# AC servo motor, 400 W, for small robot and machine axes

**Who needs it**
- Builders of small robots, feeders and packing machines want a servo motor with built-in position feedback. It must bolt to a standard face and run from the drive they already own.
- We sell it under our own name; a contract motor maker builds 100,000 a year.

**What it must fit**
- Flange 60 mm square, pilot 50 h7 and 3 mm high, four M4 screws on a 70 mm circle, driven from behind.
- Shaft 14 h6, ending 30 mm from the mounting face, with a 5 x 5 x 22.5 mm key and an M5 thread 10 mm deep.
- Drive: three phases, 200 V class; feedback on 5 V and one RS-485 pair. The two leads end in latching plugs of 4.14 mm pitch, 2 x 2 and 2 x 3 ways.

**Performance**
- 1.3 N m continuously at 3000 rpm, on a 250 x 250 x 6 mm aluminium plate in 40 °C air, without a fan.
- 3.8 N m peak; 5000 rpm at most.
- 245 N across the shaft at mid-length, together with 98 N along it, for 20,000 hours at 3000 rpm.
- Position steps of 0.05 degrees or finer.

**Limits**
- At most 115 mm behind the mounting face and 1.4 kg.
- Inside the 60 mm square, except on the leads' side: 48 mm from the axis there.
- Air of 0 to 40 °C; IP65 except at the shaft opening and the plugs.
- A tug on a lead must not reach its electrical joints.
- Either lead can be changed with hand tools, without touching the winding.

**Cost and making**
- Factory cost: 45 US dollars or less.
- The maker winds coils on plain spindle machines and has no needle winders.
- Final assembly is at open benches; there is no clean room.

The designer's answer:

## What 1.3 N m asks of a 60 mm square

The rated point is 1.3 N m × 314 rad/s = 408 W. For a closed motor without a fan I allow about 20 kPa of mean shear in the air gap. With a 30 mm stator bore, the active length is 2 × 1.3 / (π × 0.030² × 20,000) = 46 mm. I take 45 mm.

Magnets on an inner rotor suit this best. An outer rotor has a larger gap radius, but its winding then sits in the middle and must lose its heat through a narrow hub. Here the winding sits against the housing, which leads heat to the flange and the customer's plate.

## Twelve teeth that a plain spindle can wind

A one-piece stator ring needs a needle travelling inside each slot. The maker has no such machine, and a 2 mm lane for the needle would take about 17 of the slot's 55 mm². So the core is twelve separate teeth, each wound alone and then closed into a ring.

Each tooth carries 60 turns of 0.56 mm wire. Two coil sides put 120 × 0.246 = 29.6 mm² of copper in a slot. Four coils in series use 27 m of wire, or 0.0175 × 27.2 / 0.246 = 1.9 Ω a phase.

The sheets are 0.5 mm M400-50A. Thinner sheet would cut iron loss, but iron and bearings lose only an estimated 13 W at 200 Hz, against 48 W in the copper. The cost aim keeps the thicker sheet. A progressive die blanks and interlocks the stacks, and laser spots join the teeth outside.

PET film formed hot lines the slots, and PBT-GF30 V0 insulators, moulded without slides, cover the tooth ends. A four-layer FR4 ring joins the 24 coil ends: one layer for each phase and one for the star point. Epoxy buries it all and carries heat outward.

## A rotor skewed with one die

Eight poles against twelve teeth cog every 15 degrees. Two rows of magnets set 7.5 degrees apart cancel most of that. The locating tab of each rotor sheet stands 3.75 degrees off a pole, so turning the second stack over gives the skew without a second die.

The sixteen NdFeB magnets are bonded. At peak torque each carries 3.8 / 0.0115 / 16 = 21 N over 186 mm², about 0.11 MPa. A glass-fibre wrap brings the rotor to 29.3 mm, which leaves 0.35 mm to the teeth. Stamped brass plates at both ends take putty or drilling for balance.

## Shaft and bearings

The side load acts 20.5 mm ahead of the front bearing's middle, and the bearings stand 67 mm apart. The front one carries 245 × 87.5 / 67 = 320 N, the rear one 75 N. A wave washer adds 40 N of preload, so outward thrust reaches 138 N.

A 6202 (7.65 kN) sees an equivalent load of about 437 N and lasts (7650 / 437)³ million turns, or about 30,000 hours at 3000 rpm. A slimmer 6002 reaches only some 14,000. A 6000 is ample behind: about 130 N of equivalent load on its 4.55 kN gives over 200,000 hours. It slides against the washer, while the front bearing fixes the rotor: each of its rings is held between a shoulder and a circlip.

The shaft is C45, turned, milled and ground between centres. At the 14.6 mm neck under the rear edge of the front bearing, bending gives 4,700 N mm / 305 mm³ = 15 MPa. Tripled for the notch that is 45 MPa, against some 250 that C45 bears in rotating bending. Peak torque puts 543 N on the key, about 14 MPa on its flank.

## A cup and a flange

A tube with a separate rear bracket would add a joint, a seal and another fit between stator and bearing. The frame is instead one A380 die casting with its rear wall. Stator bore and rear bearing seat are turned from the front in one chucking, so they share an axis.

The corners are scooped out along frame and cap. A 7 mm M4 head on the 70 mm circle clears them by 1.2 mm. The lobes left on each side hold the case screws.

The core is 0.08 mm larger than the cold bore. At working heat the aluminium gives up about half of that, so retaining compound backs the grip. Peak torque asks only 138 N of about 7,100 mm².

The front flange is also die-cast A380. Its spigot and bearing seat are turned together, and an O-ring squeezed by 0.3 mm seals the joint.

## Position without a second set of bearings

An encoder module with its own bearings also needs a coupling, and the cost aim rules both out. A glass disc rides on the motor's own shaft. Its 2500 lines, read in quadrature, give 10,000 counts, or 0.036 degrees.

The price is a set gap of 0.3 mm between disc and detector. A turned aluminium hub slides on the shaft until a gauge is satisfied, and a screw locks it on a flat. The disc has 0.2 mm of room on its seat, so it can be centred under a camera before it is bonded.

With no clean room, the moulded base forms a dust ring round the disc, and the FR4 circuit board covers it. Slots let the base turn about 5 degrees each way to trim the commutation zero.

## Two leads, one cover

Power wires soldered to the winding would have to go through the heating and shrinking of the frame. They end instead in a small plug, which passes a window in the frame into three sockets potted in the stator. The earth has its own screw on the frame.

A hexagonal ferrule is crimped on each jacket. The outlet cover catches both: the power lead's behind a slotted rib, the encoder lead's in a yoke. A pull therefore ends in the cover's two screws.

Cover, cap and plug are PBT-GF30 V0, moulded without slides. The seals are NBR: the gasket is die-cut, and the outlet seal and grommet are compression-moulded. Plastic feet on cap and cover stop on the frame, so the squeeze doesn't depend on the screwdriver.

Bearings, circlips, magnets, disc, emitter, detector, contacts, the leads' end plugs and screws are bought.

## Order of assembly and service

Teeth are insulated, wound, closed into a ring, welded, joined to the connection board and potted. The frame is heated, and the stator goes in with a resin lug between two ribs, which sets its angle. The rotor follows on a fixture, already carrying the flange. The 26 mm rear bearing passes through the 30 mm bore.

Then come encoder base, hub, disc and board, followed by earth, winding plug and leads, the outlet cover, the cap, the key and the leads' end plugs. To change the power lead, take off the outlet cover, pull the plug and unscrew the earth. The encoder lead needs the cap off too, but the encoder keeps its setting.

## Check against the brief

- **Mounting face, shaft, key, plugs:** met, as given.
- **Running from the buyer's drive:** supply and wiring met. The controller and RS-485 driver aren't on the encoder board yet; they must be added to suit the drive's protocol, which the buyer must name. Then the data exchange is to be tested.
- **1.3 N m at 3000 rpm, 40 °C:** to be tested. I estimate 110 °C in the winding, against 130 °C for class B.
- **3.8 N m peak:** to be tested; estimated at 7.7 A.
- **5000 rpm on 200 V:** to be tested; I estimate 175 V between lines with cold magnets.
- **Shaft loads for 20,000 hours:** bearing fatigue met by calculation, about 30,000; grease life isn't shown. It must be worked out at the frame's estimated 95 °C and a suitable grease specified, then tested.
- **0.05 degrees:** met, 0.036.
- **115 mm length:** met, 101.4 over the cap's screw heads.
- **60 mm square, 48 mm on the leads' side:** met, 60 and 43.
- **1.4 kg:** met, 1.2.
- **0 to 40 °C, IP65, tug on the leads:** to be tested.
- **Changing leads:** met.
- **Plain winders:** met.
- **Open benches:** to be tested. The disc lies bare until its board is on, and the dust ring keeps an opening for the hub's screw. If dust gets in, the opening needs a plug, and the disc a cover on the bench.
- **45 dollars:** not costed; the maker's quotes for 100,000 a year must settle it before release. One-piece frame, 0.5 mm sheet, a single rotor die and the bearingless encoder serve it.

Some weak spots stay open. The shaft opening has no oil seal, so a wet gearbox needs its own. There is no temperature sensor; the drive's overload trip has to guard the winding. The buyer must be asked whether it can be set for this motor; if not, a thermistor must be added. Thrust can close the encoder's gap by an estimated 0.15 mm, half of what there is; the disc's wobble and the setting error have to be added up against the rest. A new disc or hub means setting the encoder again.

design.py (build123d, millimetres) builds the pieces and their assembly, and ends with product, the parts list, where each made piece names the folder of its shop programs. Its other words: bodies: what moves as one, the first standing still; joins: how the copies of a body hold; joints: a tree, each at 0 in the pose drawn; flexible: thin and springy; cables: drawn only; order: each copy with the way it comes from, and how far; show: about six seconds of the product at work; stands: false if it is held, hung or bolted down; mounted: what a wall, door or bench holds; in_place: wound, tied or threaded where it sits; carries: the load of its use; yearly: how many are made in a year; spec: the ratings, loads, sizes and flows of such a product; drives: what moves each axis; tools: tool points with their payload; tolerances: datums, sizes and fits that matter, by piece. Part 1 of 3:

FILE: design.py
"""400 W AC servo motor with a 60 mm flange: 12 slots, 8 poles, optical encoder, two plugged leads.

The pieces are drawn about the motor's axis: z runs from the mounting face to the rear, x points to the cable outlets.
"""
import functools
import math

from build123d import *


# ---------------------------------------------------------------- outside
SIDE = 60  # across the flats of flange, frame and cap
HALF = SIDE / 2
BAND = 37.2  # width of each flat, between the scooped corners
SCOOP_R, SCOOP_LEAN, LOBE_R = 7, 10, 1  # a corner scoop, the lean of its walls, the edge beside it
FLANGE_T, FRAME_FRONT, FRAME_REAR, LENGTH = 6.5, 9, 79.5, 99  # from the mounting face
CASE_SCREW_OUT, CASE_SCREW_ASIDE = 26.5, 15.5  # flange and cap screws stand in the lobes, like two pinwheels
FLUTES, FLUTE_FIRST, FLUTE_PITCH, FLUTE_W, FLUTE_DEEP, FLUTE_END = 6, 12, 1, 0.9, 0.1, 74  # two bands of fine grooves along each flat
STOCK = 0.5  # cast on faces that are machined

# ---------------------------------------------------------------- front flange
FLANGE_CORNER_D = 80  # over the cut corners
PILOT_D, PILOT_H = 50, 3  # servo flange 60: pilot 50 h7
MOUNT_PCD, MOUNT_D = 70, 4.5  # servo flange 60: four holes for M4 on a circle of 70
NOTCH_W, NOTCH_DEEP, NOTCH_R = 6.8, 3.5, 0.5  # counterbores of the flange screws, open to the sides
FLANGE_DRAFT, CORE_DRAFT, SEAT_DRAFT = 2, 3.5, 2.5  # outside, on the short cores, in the bearing's seat
MOUTH_D, RELIEF_D, RELIEF_DEEP = 24, 30, 0.5  # shaft opening, and the relief that clears the bearing's seal
HUB_D, HUB_END = 41, 13.7  # round the front bearing
SEAT_BOND = 0.02  # the front bearing's outer ring is bonded in its seat: it holds when warm, and isn't pinched when cold
SPIGOT_D, SPIGOT_BORE, SPIGOT_END = 54.97, 49.5, 13.5  # centres the flange in the frame
POCKET_FLOOR, RIBS, RIB_T = 1.5, 4, 2  # cored room between hub and spigot
ORING_BORE, ORING_CORD = 52, 1.5
ORING_GROOVE_D, ORING_GROOVE_W, ORING_GROOVE_AT = 52.6, 2, 10
LEAD_IN = 0.4  # chamfer on seats, spigots and shaft ends

# ---------------------------------------------------------------- bearings and their rings
FRONT_BEARING = (15, 21.4, 35, 11)  # 6202: bore, inner ring, outside, width
REAR_BEARING = (10, 15.1, 26, 8)  # 6000
REAR_BEARING_AT, TRACK_BEAD = 68.5, 0.4
BORE_CLIP_GROOVE, BORE_CLIP_SLOT, BORE_CLIP_T = 37, 1.6, 1.5  # DIN 472 35 x 1.5
BORE_CLIP_LUG, BORE_CLIP_B, BORE_CLIP_HOLE, BORE_CLIP_GAP = 5.4, 3.4, 2.5, 6.8
SHAFT_CLIP_GROOVE, SHAFT_CLIP_SLOT, SHAFT_CLIP_T = 14.3, 1.1, 1  # DIN 471 15 x 1
SHAFT_CLIP_LUG, SHAFT_CLIP_B, SHAFT_CLIP_HOLE, SHAFT_CLIP_WIDE, SHAFT_CLIP_GAP = 3.6, 2.2, 1.7, 3.4, 3.3
WAVE_OD, WAVE_ID, WAVE_T, WAVE_HIGH = 25.6, 21.4, 0.3, 1.4  # free height 3.2, pressed to 1.4: 40 N
WAVE_AT = REAR_BEARING_AT + REAR_BEARING[3]
SEAT_FLOOR = WAVE_AT + WAVE_HIGH

# ---------------------------------------------------------------- stator
TEETH, SHEET, SHEETS, CORE_FRONT = 12, 0.5, 90, 19.5
STACK = SHEET * SHEETS
CORE_REAR = CORE_FRONT + STACK
STATOR_D, STATOR_BORE, SHRINK_FIT = 55, 30, 0.08  # the core is 0.08 larger than the frame's bore; heat takes 0.04 of that, so retaining compound backs the grip
TOOTH_W, YOKE_AT, FLARE_AT, FLARE, ROOT_R = 4.2, 24.3, 15.9, 0.5, 0.3  # places along the tooth, from the axis
JOINT_AT, JOINT_R, JOINT_PLAY, WELD_NOTCH = 26.1, 0.5, 0.02, 0.3  # rib and groove between segments
PEG_AT, PEG_HOLE, PEG_D, PEG_LONG = (16.3, 24.6), 1, 0.9, 1.5  # stacking holes, which take the insulators' pegs
LOCK_D, LOCK_H, LOCK_GRIP, LOCK_AT = 1, 0.25, 0.02, (18.4, 26.2)  # interlocks: the die half-shears pegs, and presses them into the pits of the sheet before
WELD_SHEETS = (18, 36, 53, 71)  # four laser spots on each outer seam
LINER_T, LINER_R, LINER_WING, LINER_LIP, LINER_LIP_ANGLE = 0.25, 0.2, 6.2, 1.5, 105
LINER_LAP, PLINTH_H, PLINTH_PLAY = 0.5, 0.6, 0.06  # the liners stand out of the core and lap a plinth under each insulator
SADDLE_W, SADDLE_H = TOOTH_W + 2 * LINER_T, 0.7  # what the wire is wound over
INNER_CHEEK, OUTER_CHEEK = (15.2, 16.05, 7.8, 3.3), (YOKE_AT - LINER_T, 25.6, 9.6, 4.9)  # from, to, width, height over the core
REAR_CHEEK_H, BOARD_PEG_AT, BOARD_PEG_D, BOARD_PEG_H, BOARD_PEG_PLAY = 5.4, 24.8, 1.2, 1.9, 0.1  # the rear cheeks carry the board, 0.85 over the coils
# Four teeth a phase in star, 1.9 ohm cold. With hot magnets: 1.3 N m at 2.5 A and 3.8 N m at 7.7 A; with cold ones 175 V between lines at 5000 rpm.
# At 1.3 N m and 3000 rpm it loses 48 W in the copper and 13 W in iron and bearings. On a plate of 250 x 250 x 6 in air of 40 C
# the frame reaches 95 C and the winding 110 C; the insulation is of class B, 130 C, and the drive's overload trip guards it.
COPPER, WIRE, NESTED = 0.56, 0.61, math.sin(math.radians(60))  # bare and enamelled; each layer lies in the grooves of the last
LAYER_TURNS = (12, 12, 13, 11, 8, 4)  # 60 turns a tooth; the upper layers are short, where the slot narrows
LEAD_ROW = YOKE_AT - LINER_T - WIRE / 2  # the start of the wire runs down beside the yoke
COIL_START, COIL_FINISH = (LEAD_ROW + WIRE, SADDLE_W / 2 + WIRE / 2), (LEAD_ROW + WIRE, -3.4)  # grooves in the rear cheek pinch both ends here
START_JOG, FINISH_JOG = (0.8, 1.9), (2.4, 4.1)  # between these heights over the core the ends are led into their grooves
RING_OD, RING_ID, RING_T = 51.2, 35.2, 1  # connection board
RING_AT = CORE_REAR + REAR_CHEEK_H
COIL_TAIL = REAR_CHEEK_H + RING_T + 0.5  # the coil's ends stand 0.5 over the board
RING_HOLE = 0.9  # for coil ends and sockets
RESIN_BORE, RESIN_FRONT_D, RESIN_REAR_D, RESIN_FRONT, RESIN_STEP, RESIN_REAR = 30.2, 54.6, 52.4, 14.1, 68.2, 72.2  # diameters, and places from the mounting face
RESIN_PLAY, RESIN_EDGE = 0.4, 0.8  # clear of the frame's boss and rear wall; the lead-in
LUG_W, LUG_DRAFT, LUG_PLAY = 13.6, 5, 0.15  # the resin's lug holds the three sockets, and clocks the stator between two ribs of the frame

# ---------------------------------------------------------------- the winding's plug and sockets
TERMINAL_AT, TERMINAL_PITCH, TERMINAL_PIN_D, TERMINAL_PRESS = 73.5, 4, 1, 0.04  # they point to the outlet, this far from the mounting face
JACK_D, JACK_FROM, JACK_TO, JACK_TAIL_AT, JACK_TAIL_D, JACK_MOUTH_D = 2, 18, 22.5, 18.8, 0.7, 1.2  # a socket, from the axis
NOSE_W, NOSE_T, NOSE_AT, NOSE_PLAY = 10.8, 2.7, 23, 0.1  # the plug's nose, 3 deep in the resin
SHANK_W, SHANK_T, SHANK_AT, SHANK_TOP = 11.6, 4.2, 26.5, 32.5  # the plug's body, in the frame's window
HANDLE_W, HANDLE_T, HANDLE_PLAY = 8, 1.1, 0.3  # it is gripped here, and the cover's roof keeps it in
PIN_TIP_AT, CRIMP_D, CRIMP_AT, CRIMP_L = 19.2, 2, 27.2, 4.5

# ---------------------------------------------------------------- frame inside
BORE_STOCK, BORE_DRAFT = 0.25, 0.6  # the long core
WALL_AT, BOSS_D, REGISTER_D, CAST_R = 76, 32, 20, 1  # rear wall, bearing boss, the encoder's register, fillets
UNDERCUT_W, UNDERCUT_DEEP = 2, 0.3  # at the stator's shoulder
CLOCK_RIB_T, CLOCK_RIB_AT = 2, 72.8
OUTLET_Y = -1.5  # the power outlet's middle
WINDOW_W, WINDOW_L, WINDOW_DRAFT = 12.4, 5, 3.5  # the winding's plug passes here
OUTLET_SCREWS, OUTLET_THREAD = ((55, CASE_SCREW_ASIDE), (66, -CASE_SCREW_ASIDE)), 4.2  # z, y: blind, in the lobes
EARTH_AT, EARTH_BOSS_D, EARTH_BOSS_H, EARTH_THREAD = (55.3, -5), 5.6, 1.5, 7  # z, y: under the outlet's cover
FLUTE_END_AT_OUTLET = 48  # leaves plain seats for the outlet's feet
BASE_SCREW_R = 23
TAP_DRILL = {2.5: 2.05, 3: 2.5, 5: 4.2}
PITCH = {2.5: 0.45, 3: 0.5, 5: 0.8}
M3_CLEAR, M25_CLEAR, CASE_THREAD = 3.4, 2.9, 7.5  # clearance holes; depth of the threads in the lobes

# ---------------------------------------------------------------- rotor
SHAFT_D, SHAFT_OUT = 14, 30  # servo flange 60: shaft 14 h6, 30 from the mounting face
KEY_W, KEY_L, KEY_DEEP, KEY_AT, P9 = 5, 22.5, 3, -17, 0.02  # DIN 6885 key 5 x 5, tight in its keyway
END_THREAD, FRONT_CENTRE_D, REAR_CENTRE_D = 10, 6.4, 3.4  # M5 in the shaft's front end; 60 degree centres, for grinding
FRONT_K5, REAR_K5 = 0.005, 0.004  # the middle of k5: the journals take about 0.007 of the bearings' clearance, which is 0.018 and 0.015
COLLAR_D, ROTOR_BORE, ROTOR_PRESS, SHOULDER_D, STUB_D, STUB_PLAY, STUB_END = 19, 16, 0.03, 13, 8, 0.02, 88
TAB_W, TAB_H, TAB_PLAY, TAB_FLOOR = 2.5, 0.8, 0.05, 7  # a tab in each rotor sheet runs in a groove of the shaft, whose floor is this far from the axis
FLAT_AT, FLAT_FROM, FLAT_R = 3.5, 81.5, 2  # for the encoder hub's screw
PLATE_D, PLATE_T, PLATE_HOLES, PLATE_HOLE_D, PLATE_HOLE_R = 28, 1.5, 8, 2, 11  # balance plates
NECK_W, NARROW_NECK_W, NECK_DEEP = 1.3, 0.9, 0.2  # grinding reliefs
SHAFT_STEPS = (  # diameter, from, to
    (SHAFT_D, -SHAFT_OUT, -PILOT_H),
    (FRONT_BEARING[0] + FRONT_K5, -PILOT_H, FRONT_BEARING[3]),
    (COLLAR_D, FRONT_BEARING[3], CORE_FRONT - PLATE_T),
    (ROTOR_BORE + ROTOR_PRESS, CORE_FRONT - PLATE_T, CORE_REAR + PLATE_T + 0.5),
    (SHOULDER_D, CORE_REAR + PLATE_T + 0.5, REAR_BEARING_AT),
    (REAR_BEARING[0] + REAR_K5, REAR_BEARING_AT, WAVE_AT + 0.5),
    (STUB_D - STUB_PLAY, WAVE_AT + 0.5, STUB_END),
)
SHAFT_NECKS = (  # root diameter, from, width
    (FRONT_BEARING[0] - 2 * NECK_DEEP, FRONT_BEARING[3] - NECK_W, NECK_W),
    (ROTOR_BORE - 2 * NECK_DEEP, CORE_FRONT - PLATE_T, NARROW_NECK_W),
    (REAR_BEARING[0] - 2 * NECK_DEEP, REAR_BEARING_AT, NECK_W),
)
POLES, SKEW = 8, 7.5  # two rows of magnets, half a cogging period apart
ROTOR_CORE_D, NIB_W, NIB_H, PUNCH_R, ROTOR_LOCK_R = 23, 0.7, 0.5, 0.25, 9.8  # nibs set the magnets apart; four interlocks
MAGNET_D, MAGNET_EDGE, MAGNET_ARC, BOND = 29, 1.2, 41, 0.03  # over the crowns; edge thickness; degrees; glue line
WRAP_D = 29.3  # runs 0.35 clear of the teeth

# ---------------------------------------------------------------- encoder; heights are from the frame's rear face
BASE_D, BASE_WALL, BASE_H, BASE_BORE = 39, 1.5, 10, 16
BASE_SPIGOT_D, BASE_SPIGOT_H = 19.9, 1.2
EAR_T, EAR_W, EAR_L, EAR_SLOT = 2.5, 8, 11, 6.6  # the slots let the base be turned 5 degrees each way, to trim the zero
PORT_W, PORT_H = 4.4, 5.8  # the hub's screw is reached through the dust ring
POST_R, POST_D, POST_PILOT, POST_DEEP, POST_ANGLES = 20.8, 4.8, 1.8, 7.8, (135, 315)  # for the board's screws
PIN_R, PIN_D, PIN_H, PIN_HOLE, PIN_ANGLES = 18.75, 1.1, 1.6, 1.2, (70, 225)  # locate the board one way round
TRACK_R = 14.5  # radius of the disc's track
LED_D, LED_RIM_D, LED_RIM_T, LED_CAN_H, LED_H, LED_LENS_D, LED_AT = 4.7, 5.4, 0.4, 4, 5.2, 4, 1.9  # TO-46 can with a collimating lens
LED_LEG, LED_PITCH, LED_LEG_R, LED_HOLE, LED_LEG_AT = 0.45, 2.54, 21.5, 0.9, 1.1  # the legs pass 0.85 clear of the frame
HOLDER_D, HOLDER_H, TUNNEL_W = 7.8, 6, 5.7  # the emitter's holder, and the way out for its legs
# The lines are 0.036 apart. In parallel light of 850 nm their shadow keeps four fifths of its contrast over this gap;
# thrust on the shaft closes it by 0.15 at most, and warmth opens it by 0.05.
DETECTOR_W, DETECTOR_T, READ_GAP = 5, 0.9, 0.3
DISC_D, DISC_BORE, DISC_T, DISC_ROOM = 33, 12, 1, 0.2  # the disc has room on its spigot to be centred by its own track
DISC_AT = BASE_H - DETECTOR_T - READ_GAP - DISC_T
DISC_HUB_D, DISC_HUB_AT, DISC_HUB_END, DISC_SEAT_D, DISC_SEAT_T, SET_SCREW_AT, SET_SCREW_L = 14, 1, 9, 19, 1.3, 3.8, 4
BOARD_D, BOARD_T, BOARD_SCREW_HOLE, BOARD_NOTCH = 48, 1.2, 2.4, 8
BOARD_AT = FRAME_REAR + BASE_H
SOCKET_AT, SOCKET_L, SOCKET_W, SOCKET_H, SOCKET_PITCH = (13.5, 10.5), 4.1, 9.5, 4.25, 1.25  # JST GH, five ways
BOARD_PLUG_L, BOARD_PLUG_W, BOARD_PLUG_H, BOARD_PLUG_IN = 5.7, 7.5, 2.8, 3

# ---------------------------------------------------------------- cap and outlets
GASKET_T, GASKET_GAP, CAP_FOOT_D = 1, 0.8, 5.3  # squeezed by a fifth when the cap's feet seat on the frame
CAP_FRONT = FRAME_REAR + GASKET_GAP
CAP_WALL, CAP_TAPER, CAP_EDGE_R, CAP_BOSS_D = 2, 0.3, 0.7, 7.2  # the taper is its draft
HUMP_X, HUMP_Y, HUMP_R, HUMP_KNEE, HUMP_DROP = 33.6, 11.3, 6.2, 92, 4.5  # the encoder lead's outlet, on the cap
GROMMET_R, GROMMET_L, GROMMET_FOOT, SQUEEZE, GROMMET_STOP = 4.5, 5, 27, 0.3, 0.8
GROMMET_BORE, GROMMET_SIDE_SQUEEZE = 5.2, 0.2  # the encoder grommet is stretched over its lead, and pressed at its flanks and crown
LIP_T, WIRE_SLOT = 1.4, 6  # two lips inside the cap press the grommet's foot; the wires pass between them
JACKET_GRIP = 0.4  # the outlet seal and the crimped ferrules are this much smaller than their leads
COVER_FRONT, COVER_REAR, COVER_W, COVER_H = 44, 78.6, 16.6, 13  # the power outlet, from the mounting face
COVER_WALL, COVER_R, COVER_EDGE_R, COVER_EAR_D, COVER_EAR_H, COVER_FOOT_D = 1.6, 3, 2, 6, 4.5, 4.6
COVER_EAR_FLARE = 4  # the ears widen by this on each side toward the hood, and keep it from twisting on its seal
SEAL_T, SEAL_GAP, SEAL_COLLAR, SEAL_NOSE, POWER_H = 1.5, 1.1, 1.5, 3, 6.7  # outlet seal, of 50 Shore A; height of the lead over the frame
NOTCH_FLARE, LEAD_PLAY = 0.4, 0.1  # the cover's notches widen to their feet; its slots clear leads and ferrules
COLLAR_AT = COVER_FRONT + COVER_WALL + 0.2
STOP_AT = COLLAR_AT + SEAL_COLLAR + 0.2  # a slotted rib across the cover: the power lead's ferrule bears on it
FERRULE_AF, SIGNAL_FERRULE_AF, FERRULE_L = 8, 7.2, 3  # crimped to a hexagon on each jacket
FERRULE_AT = STOP_AT + COVER_WALL + LEAD_PLAY
JACKET_END, SIGNAL_JACKET_END = FERRULE_AT + FERRULE_L, CAP_FRONT + GROMMET_L + 1
YOKE_FRONT, SIGNAL_FERRULE_AT, YOKE_REAR = 73.3, 75.3, CAP_FRONT - 0.2  # a yoke on the cover shuts the encoder lead's ferrule in, and backs its grommet
TAG_RING, TAG_HOLE, TAG_T, TAG_LONG, TAG_BARREL_D, TAG_BARREL_L, TAG_BORE, TAG_TURN = 5.5, 3.2, 0.8, 9.7, 3.4, 4.8, 1.8, 8  # the earth's ring terminal
WASHER_D, WASHER_T, WASHER_TEETH = 6, 0.4, 8  # DIN 6797 A 3.2
MOULD_DRAFT = 1

# ---------------------------------------------------------------- leads and plugs
POWER_D, SIGNAL_D, CORE_D, THIN_D = 6.5, 6, 1.8, 1
CORE_BEND = 3 * CORE_D
PLUG_PITCH, PLUG_RIM, PLUG_BODY, PLUG_SILO, SILO_W = 4.14, 0.75, 14.5, 9.2, 3.7  # Mini Universal Mate-N-Lok
LATCH_W, LATCH_T, LATCH_OFF, LATCH_FROM, LATCH_TO, LATCH_HOOK = 4.6, 1.2, 2.2, 2.5, 22.5, 1.1
CAVITY_D, THROAT_D, THROAT_AT, THROAT_L = 2.9, 2.1, 11, 2
BARREL_D, BARREL_L, PIN_BODY_D, LANCE_D, CONTACT_PIN_D, CONTACT_END = 2.6, 7, 2, 2.7, 1, 22
POWER_PLUG = ((-60.8, -67.8), -40)
SIGNAL_PLUG = ((-46.4, -57.4), -48)
POWER_SLEEVE = dict(at=(-85, -25.5, 5), heading=-78, d=8.2, long=15.5, neck_d=6.2, neck=11, kink=16)
SIGNAL_SLEEVE = dict(at=(-72.7, -20.6, 7), heading=-54, d=7.8, long=22, neck_d=4.8, neck=10, kink=6)
SLEEVE_WALL, SLEEVE_STEP, MARKER_D, MARKER_L = 0.7, 2, 2.8, 6

PAN_HEAD = {2.2: (4.2, 1.8), 2.5: (5, 2.1), 3: (5.6, 2.4)}  # across, high
SOCKET_HEAD = (5.5, 3, 2.5)  # M3: across, high, key

UP = (Align.CENTER, Align.CENTER, Align.MIN)


def tan(degrees):
    return math.tan(math.radians(degrees))


def polar(r, degrees):
    return r * math.cos(math.radians(degrees)), r * math.sin(math.radians(degrees))


def turned(point, degrees):
    return polar(math.hypot(*point), math.degrees(math.atan2(point[1], point[0])) + degrees)


def on_flat(z, y):
    """A place on the frame's flat, as the outlet's pieces see it."""
    return z, OUTLET_Y - y


FLANGE_SCREWS = [turned((CASE_SCREW_OUT, CASE_SCREW_ASIDE), 90 * k) for k in range(4)]
CAP_SCREWS = [turned((CASE_SCREW_OUT, -CASE_SCREW_ASIDE), 90 * k) for k in range(4)]
MOUNT_HOLES = [polar(MOUNT_PCD / 2, 45 + 90 * k) for k in range(4)]
BASE_SCREWS = [(0, BASE_SCREW_R), (0, -BASE_SCREW_R)]
POSTS = [polar(POST_R, a) for a in POST_ANGLES]
PINS = [polar(PIN_R, a) for a in PIN_ANGLES]
LED_LEGS = [(-LED_LEG_R, side * LED_PITCH / 2) for side in (1, -1)]
TERMINAL_LANES = [OUTLET_Y + k * TERMINAL_PITCH for k in (-1, 0, 1)]  # U, V, W
ROTOR_LOCKS = [polar(ROTOR_LOCK_R, 45 + 90 * k) for k in range(4)]
STATOR_LOCKS = [(x, 0) for x in LOCK_AT]
ON_FLAT = Plane(origin=(HALF, OUTLET_Y, 0), x_dir=(0, 0, 1), z_dir=(1, 0, 0))  # the outlet's pieces stand on the frame's flat: x runs to the rear, z away from the axis
TOOTH_ANGLES = [360 / TEETH * k for k in range(TEETH)]


# ================================================================ sketches that several pieces share
def section(points, rounds=None):
    """A half section (r, z) to revolve about z; rounds gives the radius at some of its corners."""
    with BuildSketch() as half:
        Polygon(*points, align=None)
        for corner, radius in (rounds or {}).items():
            fillet(half.vertices().sort_by_distance((*points[corner], 0))[0], radius)
    return Plane.XZ * half.sketch


def lobed(z, inset=0.0, edge=LOBE_R):
    """The motor's outline at z: a square with four scooped corners, drawn in by inset."""
    c, s = polar(1, SCOOP_LEAN)
    flat, wall = HALF - inset, BAND / 2 * c + HALF * s - inset
    lobe, root = (wall - flat * s) / c, wall / (c + s)
    with BuildSketch() as outline:
        Polygon(*[turned(p, 90 * k) for k in range(4) for p in ((flat, lobe), (root, root), (lobe, flat))], align=None)
        corners = outline.vertices().sort_by_distance((0, 0, 0))
        fillet(corners[:4], SCOOP_R + inset)
        fillet([outline.vertices().sort_by_distance(v)[0] for v in corners[4:]], edge)
    return Plane.XY.offset(z) * outline.sketch


def arch(plane, foot, centre, r, aside=0.0, flare=0.0):
    """An arch that stands on x = foot of its plane, wider there by flare, and closes with radius r about x = centre."""
    with BuildSketch() as outline:
        with BuildLine():
            Polyline((centre, aside + r), (foot, aside + r + flare), (foot, aside - r - flare), (centre, aside - r))
            ThreePointArc((centre, aside - r), (centre + r, aside), (centre, aside + r))
        make_face()
    return plane * outline.sketch


def block(x, y, z, lean):
    """A box between the pairs x, y and z; it narrows from the first z to the second by lean degrees."""
    with BuildPart() as box:
        with BuildSketch(Plane.XY.offset(z[0])):
            with Locations((sum(x) / 2, sum(y) / 2)):
                Rectangle(x[1] - x[0], y[1] - y[0])
        extrude(amount=z[1] - z[0], taper=lean)
    return box.part


def drilled_depth(d, thread):
    """A blind tapped hole is drilled three pitches deeper than its thread."""
    return thread + 3 * PITCH[d]


@functools.cache
def tapped_hole(d, thread):
    """A blind tapped hole below z = 0, with the drill's point."""
    core, deep = TAP_DRILL[d] / 2, drilled_depth(d, thread)
    with BuildPart() as hole:
        revolve(section([(0, 0), (d / 2, 0), (d / 2, -thread), (core, -thread), (core, -deep), (0, -deep - core * tan(20))]), Axis.Z)
    return hole.part


# ================================================================ housing
def flange_plate(z, inset):
    with BuildSketch() as plate:
        Rectangle(SIDE - 2 * inset, SIDE - 2 * inset)
        Circle(FLANGE_CORNER_D / 2 - inset, mode=Mode.INTERSECT)
    return Plane.XY.offset(z) * plate.sketch


def flange_cores():
    """What the die cores out from the rear: four pockets with ribs between them, and the bearing's seat."""
    sink, seat = (SPIGOT_END - POCKET_FLOOR) * tan(CORE_DRAFT), FRONT_BEARING[2] / 2 - STOCK / 2
    with BuildPart() as cores:
        revolve(section([(HUB_D / 2, SPIGOT_END), (HUB_D / 2 + sink, POCKET_FLOOR), (SPIGOT_BORE / 2 - sink, POCKET_FLOOR), (SPIGOT_BORE / 2, SPIGOT_END)], {1: CAST_R, 2: CAST_R}), Axis.Z)
        with BuildSketch(Plane.XY.offset(POCKET_FLOOR - 0.5)):
            with PolarLocations((HUB_D + SPIGOT_BORE) / 4, RIBS, 45):
                Rectangle(SPIGOT_BORE - HUB_D, RIB_T + 1)
        extrude(amount=FRAME_FRONT - POCKET_FLOOR, taper=CORE_DRAFT, mode=Mode.SUBTRACT)
        flanks = [face for face in cores.faces().filter_by(GeomType.PLANE) if abs(face.normal_at().Z) < 0.5]
        fillet([edge for face in flanks for edge in face.edges().sort_by(Axis.Z)[:-1]], CAST_R / 2)
        revolve(section([(0, HUB_END), (seat, HUB_END), (seat - (HUB_END - STOCK) * tan(SEAT_DRAFT), STOCK), (0, STOCK)], {2: CAST_R}), Axis.Z)
    return cores.part


def flange_notch():
    """The counterbore of a flange screw, open to the side."""
    with BuildPart() as notch:
        loft([arch(Plane(origin=(0, 0, z), x_dir=(-1, 0, 0)), -SIDE, -CASE_SCREW_OUT, NOTCH_W / 2 + more, -CASE_SCREW_ASIDE) for z, more in ((-1, 0.2), (NOTCH_DEEP, -0.1))], ruled=True)
        fillet(notch.edges().group_by(Axis.Z)[-1], NOTCH_R)
    return notch.part


def flange_casting():
    """The flange as it leaves the die, which parts at the plate's rear face. A skin across the shaft opening takes the sprue."""
    out, core = tan(FLANGE_DRAFT), tan(CORE_DRAFT)
    front, spigot = -PILOT_H - STOCK, SPIGOT_D / 2 + STOCK
    with BuildPart() as flange:
        loft([flange_plate(-STOCK, (FLANGE_T + STOCK) * out), flange_plate(FLANGE_T, 0)], ruled=True)
        loft([lobed(FLANGE_T, 0.05), lobed(FRAME_FRONT + STOCK, 0.2)], ruled=True)
        revolve(section([(0, front), (PILOT_D / 2 + STOCK, front), (PILOT_D / 2 + STOCK + PILOT_H * core, -STOCK), (0, -STOCK)]), Axis.Z)
        revolve(section([(0, FRAME_FRONT), (spigot + (SPIGOT_END - FRAME_FRONT) * core, FRAME_FRONT), (spigot, SPIGOT_END), (HUB_D / 2, SPIGOT_END),
                         (HUB_D / 2 - (HUB_END - SPIGOT_END) * core, HUB_END), (0, HUB_END)]), Axis.Z)
        add(flange_cores(), mode=Mode.SUBTRACT)
        with PolarLocations(0, 4):
            add(flange_notch(), mode=Mode.SUBTRACT)
    return flange.part


def make_front_flange():
    seat, clip, far = (FRONT_BEARING[2] + SEAT_BOND) / 2, FRONT_BEARING[3], SIDE
    spigot, groove = SPIGOT_D / 2, ORING_GROOVE_D / 2
    with BuildPart() as flange:
        add(flange_casting())
        # mounting face and pilot
        revolve(section([(0, -5), (0, -PILOT_H), (PILOT_D / 2 - LEAD_IN, -PILOT_H), (PILOT_D / 2, LEAD_IN - PILOT_H), (PILOT_D / 2, 0), (far, 0), (far, -5)]), Axis.Z, mode=Mode.SUBTRACT)
        # joint face and spigot, with the O-ring's groove
        revolve(section([(far, FRAME_FRONT), (spigot, FRAME_FRONT), (spigot, ORING_GROOVE_AT), (groove, ORING_GROOVE_AT), (groove, ORING_GROOVE_AT + ORING_GROOVE_W),
                         (spigot, ORING_GROOVE_AT + ORING_GROOVE_W), (spigot, SPIGOT_END - LEAD_IN), (spigot - 2 * LEAD_IN, SPIGOT_END + LEAD_IN), (far, SPIGOT_END + LEAD_IN)]), Axis.Z, mode=Mode.SUBTRACT)
        # shaft opening, relief, bearing seat 35 H7 and circlip groove
        revolve(section([(0, -5), (MOUTH_D / 2, -5), (MOUTH_D / 2, -RELIEF_DEEP), (RELIEF_D / 2, -RELIEF_DEEP), (RELIEF_D / 2, 0), (seat, 0), (seat, clip),
                         (BORE_CLIP_GROOVE / 2, clip), (BORE_CLIP_GROOVE / 2, clip + BORE_CLIP_SLOT), (seat, clip + BORE_CLIP_SLOT), (seat, HUB_END - LEAD_IN),
                         (seat + LEAD_IN, HUB_END), (0, HUB_END)]), Axis.Z, mode=Mode.SUBTRACT)
        with Locations(*MOUNT_HOLES):
            Hole(MOUNT_D / 2)
        with Locations(*FLANGE_SCREWS):
            Hole(M3_CLEAR / 2)
    return flange.part


def cast_bore(z):
    """The radius of the frame's bore as it is cast."""
    return STATOR_D / 2 - BORE_STOCK - (z - FRAME_FRONT + STOCK) * tan(BORE_DRAFT)


def frame_core():
    """The room that the long core leaves: the stator's bore, the rear wall with two ribs, and the bearing boss with its seat."""
    front, core = FRAME_FRONT - STOCK, tan(CORE_DRAFT)
    seat, floor = REAR_BEARING[2] / 2 - STOCK / 2, SEAT_FLOOR - STOCK
    with BuildPart() as room:
        revolve(section([(0, front), (cast_bore(front), front), (cast_bore(WALL_AT), WALL_AT), (BOSS_D / 2 + (WALL_AT - REAR_BEARING_AT) * core, WALL_AT),
                         (BOSS_D / 2, REAR_BEARING_AT), (seat, REAR_BEARING_AT), (seat - (floor - REAR_BEARING_AT) * core, floor), (0, floor)],
                        {2: CAST_R, 3: CAST_R, 6: CAST_R}), Axis.Z)
        aside = LUG_W / 2 + LUG_PLAY - (WALL_AT - RESIN_REAR) * tan(LUG_DRAFT) + CLOCK_RIB_T / 2
        foot, crest = CLOCK_RIB_T / 2, CLOCK_RIB_T / 2 - (WALL_AT - CLOCK_RIB_AT) * tan(LUG_DRAFT)
        half = [(crest, CLOCK_RIB_AT), (foot, WALL_AT), (foot + CAST_R, WALL_AT), (foot + CAST_R, WALL_AT + CAST_R)]
        with BuildSketch(Plane.YZ.offset(seat)) as ribs:
            with Locations((OUTLET_Y - aside, 0), (OUTLET_Y + aside, 0)):
                Polygon(*half, *[(-y, z) for y, z in half[::-1]], align=None)
            fillet([v for v in ribs.vertices() if abs(abs(v.X - OUTLET_Y) - aside) < foot + 0.01], CAST_R / 2)
        extrude(amount=HALF - seat, dir=(1, 0, 0), mode=Mode.SUBTRACT)
    return room.part


def frame_window():
    """The way of the winding's plug through the frame's wall."""
    with BuildPart() as window:
        with BuildSketch(Plane.YZ.offset(HALF + 0.5)):
            with Locations((OUTLET_Y, TERMINAL_AT)):
                SlotOverall(WINDOW_W, WINDOW_L)
        extrude(amount=-6.5, taper=WINDOW_DRAFT)
    return window.part


def frame_casting():
    """The frame as it leaves the die; four slides form its sides."""
    front = FRAME_FRONT - STOCK
    with BuildPart() as frame:
        extrude(lobed(front), amount=FRAME_REAR + STOCK - front)
        add(frame_core(), mode=Mode.SUBTRACT)
        add(frame_window(), mode=Mode.SUBTRACT)
        with BuildSketch(ON_FLAT):
            with Locations(on_flat(*EARTH_AT)):
                Circle(EARTH_BOSS_D / 2)
        extrude(amount=EARTH_BOSS_H, taper=CORE_DRAFT)
        for k in range(4):
            with BuildSketch(Plane(origin=(0, 0, front), x_dir=(*polar(1, 90 * k), 0))):
                with Locations(*[(HALF, side * (FLUTE_FIRST + i * FLUTE_PITCH)) for side in (1, -1) for i in range(FLUTES)]):
                    Polygon((FLUTE_DEEP, 0), (0, FLUTE_W / 2), (-FLUTE_DEEP, 0), (0, -FLUTE_W / 2), align=None)
            extrude(amount=(FLUTE_END if k else FLUTE_END_AT_OUTLET) - front, mode=Mode.SUBTRACT)
    return frame.part


def make_frame():
    bore, seat = STATOR_D / 2, REAR_BEARING[2] / 2
    with BuildPart() as frame:
        add(frame_casting())
        with Locations((0, 0, FRAME_FRONT - 1), (0, 0, FRAME_REAR)):
            Box(2 * SIDE, 2 * SIDE, 1, align=UP, mode=Mode.SUBTRACT)  # both ends are faced
        # stator bore 55 H7 to its shoulder
        revolve(section([(0, FRAME_FRONT), (bore + LEAD_IN, FRAME_FRONT), (bore, FRAME_FRONT + 2 * LEAD_IN), (bore, CORE_REAR - UNDERCUT_W), (bore + UNDERCUT_DEEP, CORE_REAR - UNDERCUT_W),
                         (bore + UNDERCUT_DEEP, CORE_REAR), (0, CORE_REAR)]), Axis.Z, mode=Mode.SUBTRACT)
        # rear bearing seat 26 H7, and the encoder's register
        revolve(section([(0, REAR_BEARING_AT), (seat + LEAD_IN, REAR_BEARING_AT), (seat, REAR_BEARING_AT + LEAD_IN), (seat, SEAT_FLOOR), (REGISTER_D / 2, SEAT_FLOOR),
                         (REGISTER_D / 2, FRAME_REAR), (0, FRAME_REAR)]), Axis.Z, mode=Mode.SUBTRACT)
        with Locations(*[Location((*p, FRAME_FRONT), (180, 0, 0)) for p in FLANGE_SCREWS], *[Location((*p, FRAME_REAR)) for p in CAP_SCREWS]):
            add(tapped_hole(3, CASE_THREAD), mode=Mode.SUBTRACT)
        with Locations(*[(*p, FRAME_REAR) for p in BASE_SCREWS]):
            Hole(2.5 / 2, FRAME_REAR - WALL_AT + 1)
        with Locations(*[Location((HALF, y, z), (0, 90, 0)) for z, y in OUTLET_SCREWS]):
            add(tapped_hole(2.5, OUTLET_THREAD), mode=Mode.SUBTRACT)
        with Locations(Location((HALF + EARTH_BOSS_H, EARTH_AT[1], EARTH_AT[0]), (0, 90, 0))):
            Hole(3 / 2, EARTH_THREAD)
    return frame.part


def hump(z, centre, r, foot=HALF - 6):
    return arch(Plane.XY.offset(z), foot, centre, r, HUMP_Y)


def cap_room():
    """What the cap's core forms: the encoder's room, and the channel of the lead with the grommet's seat, which two lips close behind."""
    roof, seat, way = LENGTH - CAP_WALL, GROMMET_R - GROMMET_SIDE_SQUEEZE, GROMMET_R - GROMMET_STOP
    throat, lips = CAP_FRONT + 2 * LEAD_IN, GROMMET_FOOT + SQUEEZE
    with BuildPart() as room:
        loft([lobed(CAP_FRONT, CAP_WALL), lobed(roof, CAP_WALL + CAP_TAPER)], ruled=True)
        fillet(room.edges().group_by(Axis.Z)[-1], CAP_EDGE_R)
        with Locations(*[(*p, CAP_FRONT) for p in CAP_SCREWS]):
            Cone(CAP_BOSS_D / 2, CAP_BOSS_D / 2 + CAP_TAPER, roof - CAP_FRONT, align=UP, mode=Mode.SUBTRACT)
        add(block((lips - LIP_T - CAP_TAPER, HALF), (HUMP_Y - HUMP_R, HALF), (roof, CAP_FRONT), MOULD_DRAFT), mode=Mode.SUBTRACT)
        loft([hump(CAP_FRONT, HUMP_X, GROMMET_R, lips - LEAD_IN), hump(throat, HUMP_X, seat, lips), hump(CAP_FRONT + GROMMET_L, HUMP_X, seat - 0.1, lips + 0.1)], ruled=True)
        loft([hump(CAP_FRONT + GROMMET_L, HUMP_X, way, lips + 0.1), hump(HUMP_KNEE, HUMP_X, way - 0.1, lips + 0.2), hump(roof - 0.5, HUMP_X - HUMP_DROP + 1, way - 0.2, lips + 0.3)], ruled=True)
        # the wires' slot between the lips, with its lead-in
        loft([hump(z, GROMMET_FOOT + 1, wide / 2) for z, wide in ((CAP_FRONT, WIRE_SLOT + 2 * LEAD_IN), (throat, WIRE_SLOT), (roof - 0.5, WIRE_SLOT - 0.4))], ruled=True)
    return room.part


def make_encoder_cap():
    with BuildPart() as cap:
        loft([lobed(CAP_FRONT), lobed(LENGTH, CAP_TAPER)], ruled=True)
        fillet(cap.edges().group_by(Axis.Z)[-1], CAP_EDGE_R)
        loft([hump(CAP_FRONT, HUMP_X, HUMP_R), hump(HUMP_KNEE + 0.5, HUMP_X, HUMP_R - CAP_TAPER), hump(LENGTH - CAP_EDGE_R - 0.1, HUMP_X - HUMP_DROP, HUMP_R - 2 * CAP_TAPER)], ruled=True)
        add(cap_room(), mode=Mode.SUBTRACT)
        with Locations(*[(*p, FRAME_REAR) for p in CAP_SCREWS]):
            Cylinder(CAP_FOOT_D / 2, GASKET_GAP, align=UP)
            Cone(M3_CLEAR / 2 + 0.1, M3_CLEAR / 2 - 0.1, LENGTH - FRAME_REAR, align=UP, mode=Mode.SUBTRACT)
    return cap.part


def make_cap_gasket():
    with BuildPart() as gasket:
        with BuildSketch():
            add(lobed(0, 0.1))
            add(lobed(0, CAP_WALL), mode=Mode.SUBTRACT)
            with Locations(*CAP_SCREWS):
                Circle(CAP_BOSS_D / 2 + 0.3)
            add(lobed(0, 0.1), mode=Mode.INTERSECT)
            with Locations(*CAP_SCREWS):
                Circle(CAP_FOOT_D / 2, mode=Mode.SUBTRACT)
        extrude(amount=GASKET_T)
    return gasket.part


def make_encoder_grommet():
    """Seals the lead; it is shut in between the cap's seat, lips and shoulder and the outlet cover's yoke."""
    with BuildPart() as grommet:
        extrude(arch(Plane.XY, GROMMET_FOOT - HUMP_X, 0, GROMMET_R), amount=GROMMET_L, dir=(0, 0, 1))
        chamfer(grommet.edges().group_by(Axis.Z)[-1], LEAD_IN)
        Hole(GROMMET_BORE / 2)
    return grommet.part


def across(x):
    return Plane(origin=(x, 0, 0), x_dir=(0, 0, 1), z_dir=(1, 0, 0))


def cover_plan(z, inset):
    with BuildSketch() as plan:
        with Locations(((COVER_FRONT + COVER_REAR) / 2, 0)):
            RectangleRounded(COVER_REAR - COVER_FRONT - 2 * inset, COVER_W - 2 * inset, max(COVER_R - inset, 0.5))
    return Plane.XY.offset(z) * plan.sketch


def cover_room():
    """What the cover's core forms: the room for the wires, the notch that squeezes the seal round the lead, and the slotted rib behind it."""
    roof = COVER_H - COVER_WALL
    with BuildPart() as room:
        loft([cover_plan(SEAL_GAP, COVER_WALL), cover_plan(roof, COVER_WALL + roof * tan(MOULD_DRAFT))], ruled=True)
        fillet(room.edges().group_by(Axis.Z)[-1], COVER_WALL / 2)
        add(block((STOP_AT, STOP_AT + COVER_WALL), (-COVER_W, COVER_W), (roof, SEAL_GAP), MOULD_DRAFT / 2), mode=Mode.SUBTRACT)
        extrude(arch(across(COVER_FRONT - 2), SEAL_GAP, POWER_H, GROMMET_R - SQUEEZE, flare=NOTCH_FLARE), amount=COVER_WALL + 3, dir=(1, 0, 0))
        extrude(arch(across(STOP_AT - 0.5), SEAL_GAP, POWER_H, POWER_D / 2 + LEAD_PLAY, flare=NOTCH_FLARE / 2), amount=COVER_WALL + 1, dir=(1, 0, 0))
    return room.part


def yoke_room():
    """Under the cover's yoke: the encoder lead's slot, and the pocket that keeps its ferrule from sliding and turning."""
    high, aside, flat = HUMP_X - HALF, HUMP_Y - OUTLET_Y, SIGNAL_FERRULE_AF / 2 + LEAD_PLAY
    corner = flat / math.cos(math.radians(30))
    with BuildPart() as room:
        with BuildSketch(across(YOKE_FRONT)):
            Polygon(*[(z, aside + side * y) for side in (1, -1) for z, y in ((SEAL_GAP, corner + 0.1), (high, corner), (high + flat, corner / 2))[::side]], align=None)
        extrude(amount=YOKE_REAR - YOKE_FRONT, dir=(1, 0, 0))
        add(block((SIGNAL_FERRULE_AT - 1.5 * LEAD_PLAY, SIGNAL_FERRULE_AT + FERRULE_L + 1.5 * LEAD_PLAY), (-SIDE, 0), (0, COVER_H), MOULD_DRAFT / 2), mode=Mode.INTERSECT)
        extrude(arch(across(YOKE_FRONT - 1), SEAL_GAP, high, SIGNAL_D / 2 + LEAD_PLAY, aside, NOTCH_FLARE / 2), amount=YOKE_REAR - YOKE_FRONT + 2, dir=(1, 0, 0))
    return room.part


def make_outlet_cover():
    screws = [on_flat(*p) for p in OUTLET_SCREWS]
    with BuildPart() as cover:
        extrude(arch(across(YOKE_FRONT), SEAL_GAP, HUMP_X - HALF, HUMP_R - 0.1, HUMP_Y - OUTLET_Y, 0.1), amount=YOKE_REAR - YOKE_FRONT, dir=(1, 0, 0))
        add(block((YOKE_FRONT, YOKE_REAR), (-SIDE, 0), (SEAL_GAP, COVER_H), MOULD_DRAFT), mode=Mode.INTERSECT)
        with BuildPart() as hood:
            loft([cover_plan(SEAL_GAP, 0), cover_plan(COVER_H, COVER_H * tan(MOULD_DRAFT))], ruled=True)
            fillet(hood.edges().group_by(Axis.Z)[-1], COVER_EDGE_R)
        for x, y in screws:
            with BuildSketch(Plane(origin=(x, 0, SEAL_GAP), x_dir=(0, y, 0), z_dir=(0, 0, 1))):
                add(arch(Plane.XY, (COVER_W - COVER_WALL) / 2, abs(y), COVER_EAR_D / 2, flare=COVER_EAR_FLARE))
            extrude(amount=COVER_EAR_H - SEAL_GAP, taper=MOULD_DRAFT)
        add(cover_room(), mode=Mode.SUBTRACT)
        add(yoke_room(), mode=Mode.SUBTRACT)
        with Locations(*screws):
            Cylinder(COVER_FOOT_D / 2, SEAL_GAP, align=UP)  # the feet limit the seal's squeeze
            Hole(M25_CLEAR / 2)
    return cover.part


def make_outlet_seal():
    """A flat rim under the cover, and a grommet round the lead with a collar behind the cover's front wall."""
    with BuildPart() as seal:
        with BuildSketch():
            add(cover_plan(0, 0))
            add(cover_plan(0, COVER_WALL + 0.2), mode=Mode.SUBTRACT)
        extrude(amount=SEAL_T)
        loft([arch(across(x), 0, POWER_H, r, flare=NOTCH_FLARE) for x, r in ((COVER_FRONT - SEAL_NOSE, GROMMET_R - 0.4), (COVER_FRONT - 0.5, GROMMET_R), (COLLAR_AT, GROMMET_R))], ruled=True)
        extrude(arch(across(COLLAR_AT), 0, POWER_H - 0.5, GROMMET_R + 0.6), amount=SEAL_COLLAR, dir=(1, 0, 0))
        with BuildSketch(across(COVER_FRONT - SEAL_NOSE)):
            with Locations((POWER_H, 0)):
                Circle((POWER_D - JACKET_GRIP) / 2)
        extrude(amount=COLLAR_AT + SEAL_COLLAR - COVER_FRONT + SEAL_NOSE, mode=Mode.SUBTRACT)
    return seal.part


def plug_nose(play=0.0):
    """The nose of the winding's plug, or with play its pocket; one square end keys it."""
    wide, thick = NOSE_W + 2 * play, NOSE_T + 2 * play
    with BuildPart() as nose:
        with BuildSketch(Plane.XY.offset(SHANK_AT - HALF)):
            SlotOverall(wide, thick, rotation=90)
            with Locations((0, wide / 4)):
                RectangleRounded(thick, wide / 2, 0.5)
        extrude(amount=NOSE_AT - play - SHANK_AT, taper=MOULD_DRAFT / 2)
    return nose.part


def plug_cavities():
    """Each takes a crimped pin from above, down to its shoulder."""
    pin, crimp = (TERMINAL_PIN_D - TERMINAL_PRESS) / 2, CRIMP_D / 2 + 0.1
    with BuildPart() as cavity:
        revolve(section([(0, NOSE_AT), (pin, NOSE_AT), (pin, CRIMP_AT - 0.3), (pin + 0.3, CRIMP_AT), (crimp, CRIMP_AT), (crimp + 0.05, SHANK_TOP), (0, SHANK_TOP)]), Axis.Z)
    with BuildPart() as cavities:
        with Locations(*[(*on_flat(0, y), -HALF) for y in TERMINAL_LANES]):
            add(cavity.part)
    return cavities.part


def make_winding_plug():
    """Carries the lead's three phase pins through the frame's window into the potted stator."""
    top = SHANK_TOP - HALF
    with BuildPart() as plug:
        add(plug_nose())
        chamfer(plug.edges().group_by(Axis.Z)[0], 0.3)
        with BuildSketch(Plane.XY.offset(top)):
            SlotOverall(SHANK_W, SHANK_T, rotation=90)
        extrude(amount=SHANK_AT - SHANK_TOP, taper=MOULD_DRAFT / 2)
        add(block((SHANK_T / 2 - HANDLE_T, SHANK_T / 2), (-HANDLE_W / 2, HANDLE_W / 2), (top, COVER_H - COVER_WALL - HANDLE_PLAY), MOULD_DRAFT / 2))
        add(plug_cavities(), mode=Mode.SUBTRACT)
    return plug.part


def make_winding_pin():
    pin, end = TERMINAL_PIN_D / 2, CRIMP_AT + CRIMP_L
    with BuildPart() as contact:
        revolve(section([(0, PIN_TIP_AT), (pin / 2, PIN_TIP_AT), (pin, PIN_TIP_AT + pin), (pin, CRIMP_AT), (CRIMP_D / 2, CRIMP_AT), (CRIMP_D / 2, end), (0, end)]), Axis.Z)
    return contact.part


def make_winding_socket():
    """It lies along x on a tail that is soldered in the connection board; the spring clip in its bore isn't drawn"""
    with BuildPart() as socket:
        with BuildSketch(Plane.YZ.offset(JACK_FROM)):
            Circle(JACK_D / 2)
        extrude(amount=JACK_TO - JACK_FROM)
        with Locations((JACK_TAIL_AT, 0, RING_AT - TERMINAL_AT)):
            Cylinder(JACK_TAIL_D / 2, TERMINAL_AT - RING_AT, align=UP)
        with Locations(Location((JACK_TO, 0, 0), (0, 90, 0))):
            Hole(TERMINAL_PIN_D / 2, JACK_TO - JACK_FROM - 0.5)
    return socket.part


# ================================================================ stator
def tooth_outline():
    """One T-shaped segment, along x: yoke, tooth and flared tip, with a rib on one joint face and a groove in the other."""
    edge, w, outer = 180 / TEETH, TOOTH_W / 2, (STATOR_D + SHRINK_FIT) / 2
    tip = (math.sqrt((STATOR_BORE / 2) ** 2 - (w + FLARE) ** 2), w + FLARE)
    flank = [tip, (FLARE_AT - FLARE, w + FLARE), (FLARE_AT, w), (YOKE_AT, w), (YOKE_AT, YOKE_AT * tan(edge)), polar(outer - WELD_NOTCH, edge),
             polar(outer, edge - math.degrees(WELD_NOTCH / outer))]
    other = [(x, -y) for x, y in flank]
    with BuildSketch() as tooth:
        with BuildLine():
            Polyline(*other)
            ThreePointArc(other[-1], (outer, 0), flank[-1])
            Polyline(*flank[::-1])
            ThreePointArc(flank[0], (STATOR_BORE / 2, 0), other[0])
        make_face()
        fillet([v for v in tooth.vertices() if abs(abs(v.Y) - w) < 0.01], ROOT_R)
        with Locations(polar(JOINT_AT, -edge)):
            Circle(JOINT_R)
        with Locations(polar(JOINT_AT, edge)):
            Circle(JOINT_R + JOINT_PLAY, mode=Mode.SUBTRACT)
    return tooth.sketch


def lamination(outline, holes, locks, last):
    """A sheet of a stack: its interlocks are pits below and pegs above, or, in the sheet that ends the stack, holes for the pegs before it."""
    with BuildPart() as sheet:
        extrude(outline, amount=SHEET, dir=(0, 0, 1))
        for place, d in holes:
            with Locations(place):
                Hole(d / 2)
        with Locations(*locks):
            Cylinder(LOCK_D / 2, SHEET if last else LOCK_H, align=UP, mode=Mode.SUBTRACT)
        if not last:
            with Locations(*[(*p, SHEET) for p in locks]):
                Cone((LOCK_D + LOCK_GRIP) / 2, LOCK_D / 2, LOCK_H, align=UP)  # a peg enters at the pit's size and tightens toward its root
    return sheet.part


def make_stator_lamination(last=False):
    return lamination(tooth_outline(), [((x, 0), PEG_HOLE) for x in PEG_AT], STATOR_LOCKS, last)


def make_stator_end_lamination():
    return make_stator_lamination(last=True)


def liner_line():
    """The middle of the film, from the tooth's flare along its flank to the yoke."""
    y, knee = TOOTH_W / 2 + LINER_T / 2, INNER_CHEEK[1] - LINER_T / 2
    lip = polar(LINER_LIP, LINER_LIP_ANGLE)
    return [(knee + lip[0], y + lip[1]), (knee, y), (YOKE_AT - LINER_T / 2, y), (YOKE_AT - LINER_T / 2, LINER_WING)]


def make_slot_liner():
    with BuildPart() as liner:
        with BuildSketch(Plane.XY.offset(-LINER_LAP)):
            with BuildLine():
                FilletPolyline(*liner_line(), radius=LINER_R + LINER_T / 2)
            trace(line_width=LINER_T)
        extrude(amount=STACK + 2 * LINER_LAP, dir=(0, 0, 1))
    return liner.part

def make_tooth_insulator(cheek=OUTER_CHEEK[3]):
    """Stands on a tooth's front end: a plinth between the liners, and on it a saddle for the wire between two cheeks."""
    with BuildPart() as insulator:
        with BuildSketch():
            offset(tooth_outline(), -PLINTH_PLAY)
            with Locations(((INNER_CHEEK[0] + OUTER_CHEEK[1]) / 2, 0)):
                RectangleRounded(OUTER_CHEEK[1] - INNER_CHEEK[0], OUTER_CHEEK[2], 0.3, mode=Mode.INTERSECT)
        extrude(amount=PLINTH_H, dir=(0, 0, 1))
        with BuildSketch(Plane(origin=(INNER_CHEEK[1] - 0.5, 0, PLINTH_H), x_dir=(0, 1, 0), z_dir=(1, 0, 0))):
            RectangleRounded(SADDLE_W, 2 * SADDLE_H + 0.02, SADDLE_H)
            Rectangle(SADDLE_W, SADDLE_H, align=(Align.CENTER, Align.MIN), mode=Mode.INTERSECT)
        extrude(amount=OUTER_CHEEK[0] - INNER_CHEEK[1] + 1)
        for start, end, wide, high in (INNER_CHEEK, (*OUTER_CHEEK[:3], cheek)):
            with BuildSketch(Plane.XY.offset(PLINTH_H)):
                with Locations(((start + end) / 2, 0)):
                    RectangleRounded(end - start, wide, 0.3)
            extrude(amount=high - PLINTH_H, taper=MOULD_DRAFT)
        with Locations(*[(x, 0, -PEG_LONG) for x in PEG_AT]):
            Cone(PEG_D / 2 - 0.03, PEG_D / 2, PEG_LONG, align=UP)
    return insulator.part


def make_rear_insulator():
    """Its outer cheek has two grooves that pinch the coil's ends, and a peg that leads the connection board onto them."""
    with BuildPart() as insulator:
        add(make_tooth_insulator(REAR_CHEEK_H))
        for x, y in (COIL_START, COIL_FINISH):
            extrude(arch(Plane.XY.offset(PLINTH_H), x - WIRE, x, COPPER / 2, y), amount=REAR_CHEEK_H, dir=(0, 0, 1), mode=Mode.SUBTRACT)
        peg, top = BOARD_PEG_D / 2, REAR_CHEEK_H + BOARD_PEG_H
        with BuildPart(mode=Mode.PRIVATE) as pin:
            revolve(section([(0, REAR_CHEEK_H), (peg, REAR_CHEEK_H), (peg - 0.02, top - 2 * LEAD_IN), (peg / 2, top), (0, top)]), Axis.Z)
        with Locations((BOARD_PEG_AT, 0)):
            add(pin.part)
    return insulator.part


def layer_rows(layer):
    """Where the turns of a layer lie along the tooth, in the order of winding: toward the tip, then back."""
    rows = [LEAD_ROW - ((layer == 0) + layer % 2 / 2 + k) * WIRE for k in range(LAYER_TURNS[layer])]
    return rows[::-1] if layer % 2 else rows


def layer_build(layer):
    """From the liner to the middle of a layer."""
    return (0.5 + NESTED * layer) * WIRE


def make_coil():
    """One wire, wound round the insulated tooth. It steps to the next row over the front end; both its ends stand up in the rear cheek's grooves."""
    runs = [(0, LEAD_ROW, 1)] + [(layer, x, side) for layer in range(len(LAYER_TURNS)) for x in layer_rows(layer) for side in (-1, 1)][:-1]
    with BuildPart() as coil:
        with BuildLine() as wire:
            at = Vector(LEAD_ROW, COIL_START[1], STACK)
            FilletPolyline((*COIL_START, STACK + COIL_TAIL), (*COIL_START, STACK + START_JOG[1]), at + (0, 0, START_JOG[0]), at, radius=WIRE)
            for (last, _, _), (layer, x, side) in zip(runs, runs[1:]):
                r = SADDLE_H + layer_build(last)
                end = STACK + PLINTH_H if side > 0 else layer_build(last) - (last + layer + 1) / 2 * WIRE - PLINTH_H  # crossing turns don't nest
                leaves, enters = Vector(at.X, at.Y, end), Vector(x, side * (SADDLE_W / 2 + layer_build(layer)), end)
                out, over = Vector(0, 0, side * r), (enters - leaves).normalized() * r
                Line(at, leaves)
                TangentArc(leaves, leaves + out + over, tangent=out)
                Line(leaves + out + over, enters + out - over)
                TangentArc(enters + out - over, enters, tangent=over)
                at = enters
            low, high = (STACK + z for z in FINISH_JOG)
            FilletPolyline(at, (at.X, at.Y, low), (at.X, COIL_FINISH[1], high), (*COIL_FINISH, high), (*COIL_FINISH, STACK + COIL_TAIL), radius=0.65 * WIRE)
        with BuildSketch(Plane(origin=(*COIL_START, STACK + COIL_TAIL))):
            Circle(COPPER / 2)
        sweep(path=wire.wire())
    return coil.part


@functools.cache
def wound_room():
    """What one wound tooth takes up: steel, liners, cheeks, and the coil, which grows in steps toward the yoke."""
    lip, knee, _, wing = liner_line()
    front = PLINTH_H + SADDLE_H + len(LAYER_TURNS) * WIRE
    with BuildPart() as room:
        extrude(tooth_outline(), amount=STACK, dir=(0, 0, 1))
        with BuildSketch(Plane.XY.offset(-PLINTH_H)):
            half = [(INNER_CHEEK[0], lip[1] + LINER_T), (INNER_CHEEK[1], lip[1] + LINER_T), (INNER_CHEEK[1], knee[1]), (OUTER_CHEEK[0], knee[1]), (OUTER_CHEEK[0], wing[1]), (YOKE_AT + LINER_T, wing[1])]
            Polygon(*[(x, -y) for x, y in half], *half[::-1], align=None)
        extrude(amount=STACK + 2 * PLINTH_H)
        for layer in range(2, len(LAYER_TURNS)):
            start = INNER_CHEEK[1] if layer == 2 else min(layer_rows(layer)) - WIRE / 2
            aside = SADDLE_W / 2 + layer_build(layer) + COPPER / 2
            add(block((start, OUTER_CHEEK[0]), (-aside, aside), (-front, STACK + PLINTH_H + SADDLE_H + layer_build(layer) + WIRE / 2), 0))
        for (start, end, wide, high), rear in ((INNER_CHEEK, INNER_CHEEK[3]), (OUTER_CHEEK, REAR_CHEEK_H)):
            for z in ((-high, 0), (STACK, STACK + rear)):
                add(block((start, end), (-wide / 2, wide / 2), z, 0))
        for place, d, top in ((COIL_START, WIRE, COIL_TAIL), (COIL_FINISH, WIRE, COIL_TAIL), ((BOARD_PEG_AT, 0), BOARD_PEG_D, REAR_CHEEK_H + BOARD_PEG_H)):
            with Locations((*place, STACK + REAR_CHEEK_H)):
                Cylinder(d / 2, top - REAR_CHEEK_H, align=UP)
    return room.part


def potting_outline():
    """The room in the potting tool, before the stator goes into the frame.

    The tool parts at the core: a cup with a straight mandrel leaves to the front, a cup with a stepped plug to the rear,
    and a side core, which holds the three sockets by their bores and forms the plug's pocket, toward the outlet.
    """
    bore, slots, rear, top = RESIN_BORE / 2, YOKE_AT + 1, RESIN_REAR_D / 2, WALL_AT - RESIN_PLAY
    boss = [(BOSS_D / 2 + RESIN_PLAY + (z - RESIN_STEP) * tan(CORE_DRAFT), z) for z in (top - RESIN_EDGE, RESIN_STEP)]
    with BuildPart() as room:
        revolve(section([(bore, RESIN_FRONT), (RESIN_FRONT_D / 2 - 0.1, RESIN_FRONT), (RESIN_FRONT_D / 2, CORE_FRONT), (slots, CORE_FRONT), (slots, CORE_REAR), (rear, CORE_REAR),
                         (rear - 0.1, top - RESIN_EDGE), (rear - 0.1 - RESIN_EDGE, top), (boss[0][0] + RESIN_EDGE, top), *boss, (bore, RESIN_STEP),
                         (bore, CORE_REAR), (STATOR_BORE / 2, CORE_REAR), (STATOR_BORE / 2, CORE_FRONT), (bore, CORE_FRONT)]), Axis.Z)
        with BuildPart(mode=Mode.SUBTRACT):
            add(block((-HALF, HALF), (-HALF, HALF), (RESIN_REAR, WALL_AT), 0))
            add(block((0, HALF), (OUTLET_Y - LUG_W / 2, OUTLET_Y + LUG_W / 2), (RESIN_REAR, WALL_AT), LUG_DRAFT), mode=Mode.SUBTRACT)
        with Locations(ON_FLAT.location * Pos(TERMINAL_AT, 0)):
            add(plug_nose(NOSE_PLAY), mode=Mode.SUBTRACT)
        with Locations(*[Location((NOSE_AT, y, TERMINAL_AT), (0, 90, 0)) for y in TERMINAL_LANES]):
            Hole(JACK_MOUTH_D / 2, NOSE_AT - JACK_TO)
    return room.part


def make_potting():
    """Epoxy, cast under vacuum: it buries the coils, the connection board and every joint, 0.8 deep or more on the board.

    It is drawn round the wound teeth, though it soaks in between the turns too
    """
    with BuildPart() as resin:
        add(potting_outline())
        for angle in TOOTH_ANGLES:
            with Locations(Location((0, 0, CORE_FRONT), (0, 0, angle))):
                add(wound_room(), mode=Mode.SUBTRACT)
        with BuildSketch(Plane.XY.offset(RING_AT)):
            Circle(RING_OD / 2)
            Circle(RING_ID / 2, mode=Mode.SUBTRACT)
        extrude(amount=RING_T, mode=Mode.SUBTRACT)
        for y in TERMINAL_LANES:
            with Locations(Location((JACK_FROM, y, TERMINAL_AT), (0, 90, 0))):
                Cylinder(JACK_D / 2, JACK_TO - JACK_FROM, align=UP, mode=Mode.SUBTRACT)
            with Locations((JACK_TAIL_AT, y, RING_AT)):
                Cylinder(JACK_TAIL_D / 2, TERMINAL_AT - RING_AT, align=UP, mode=Mode.SUBTRACT)
    return resin.part
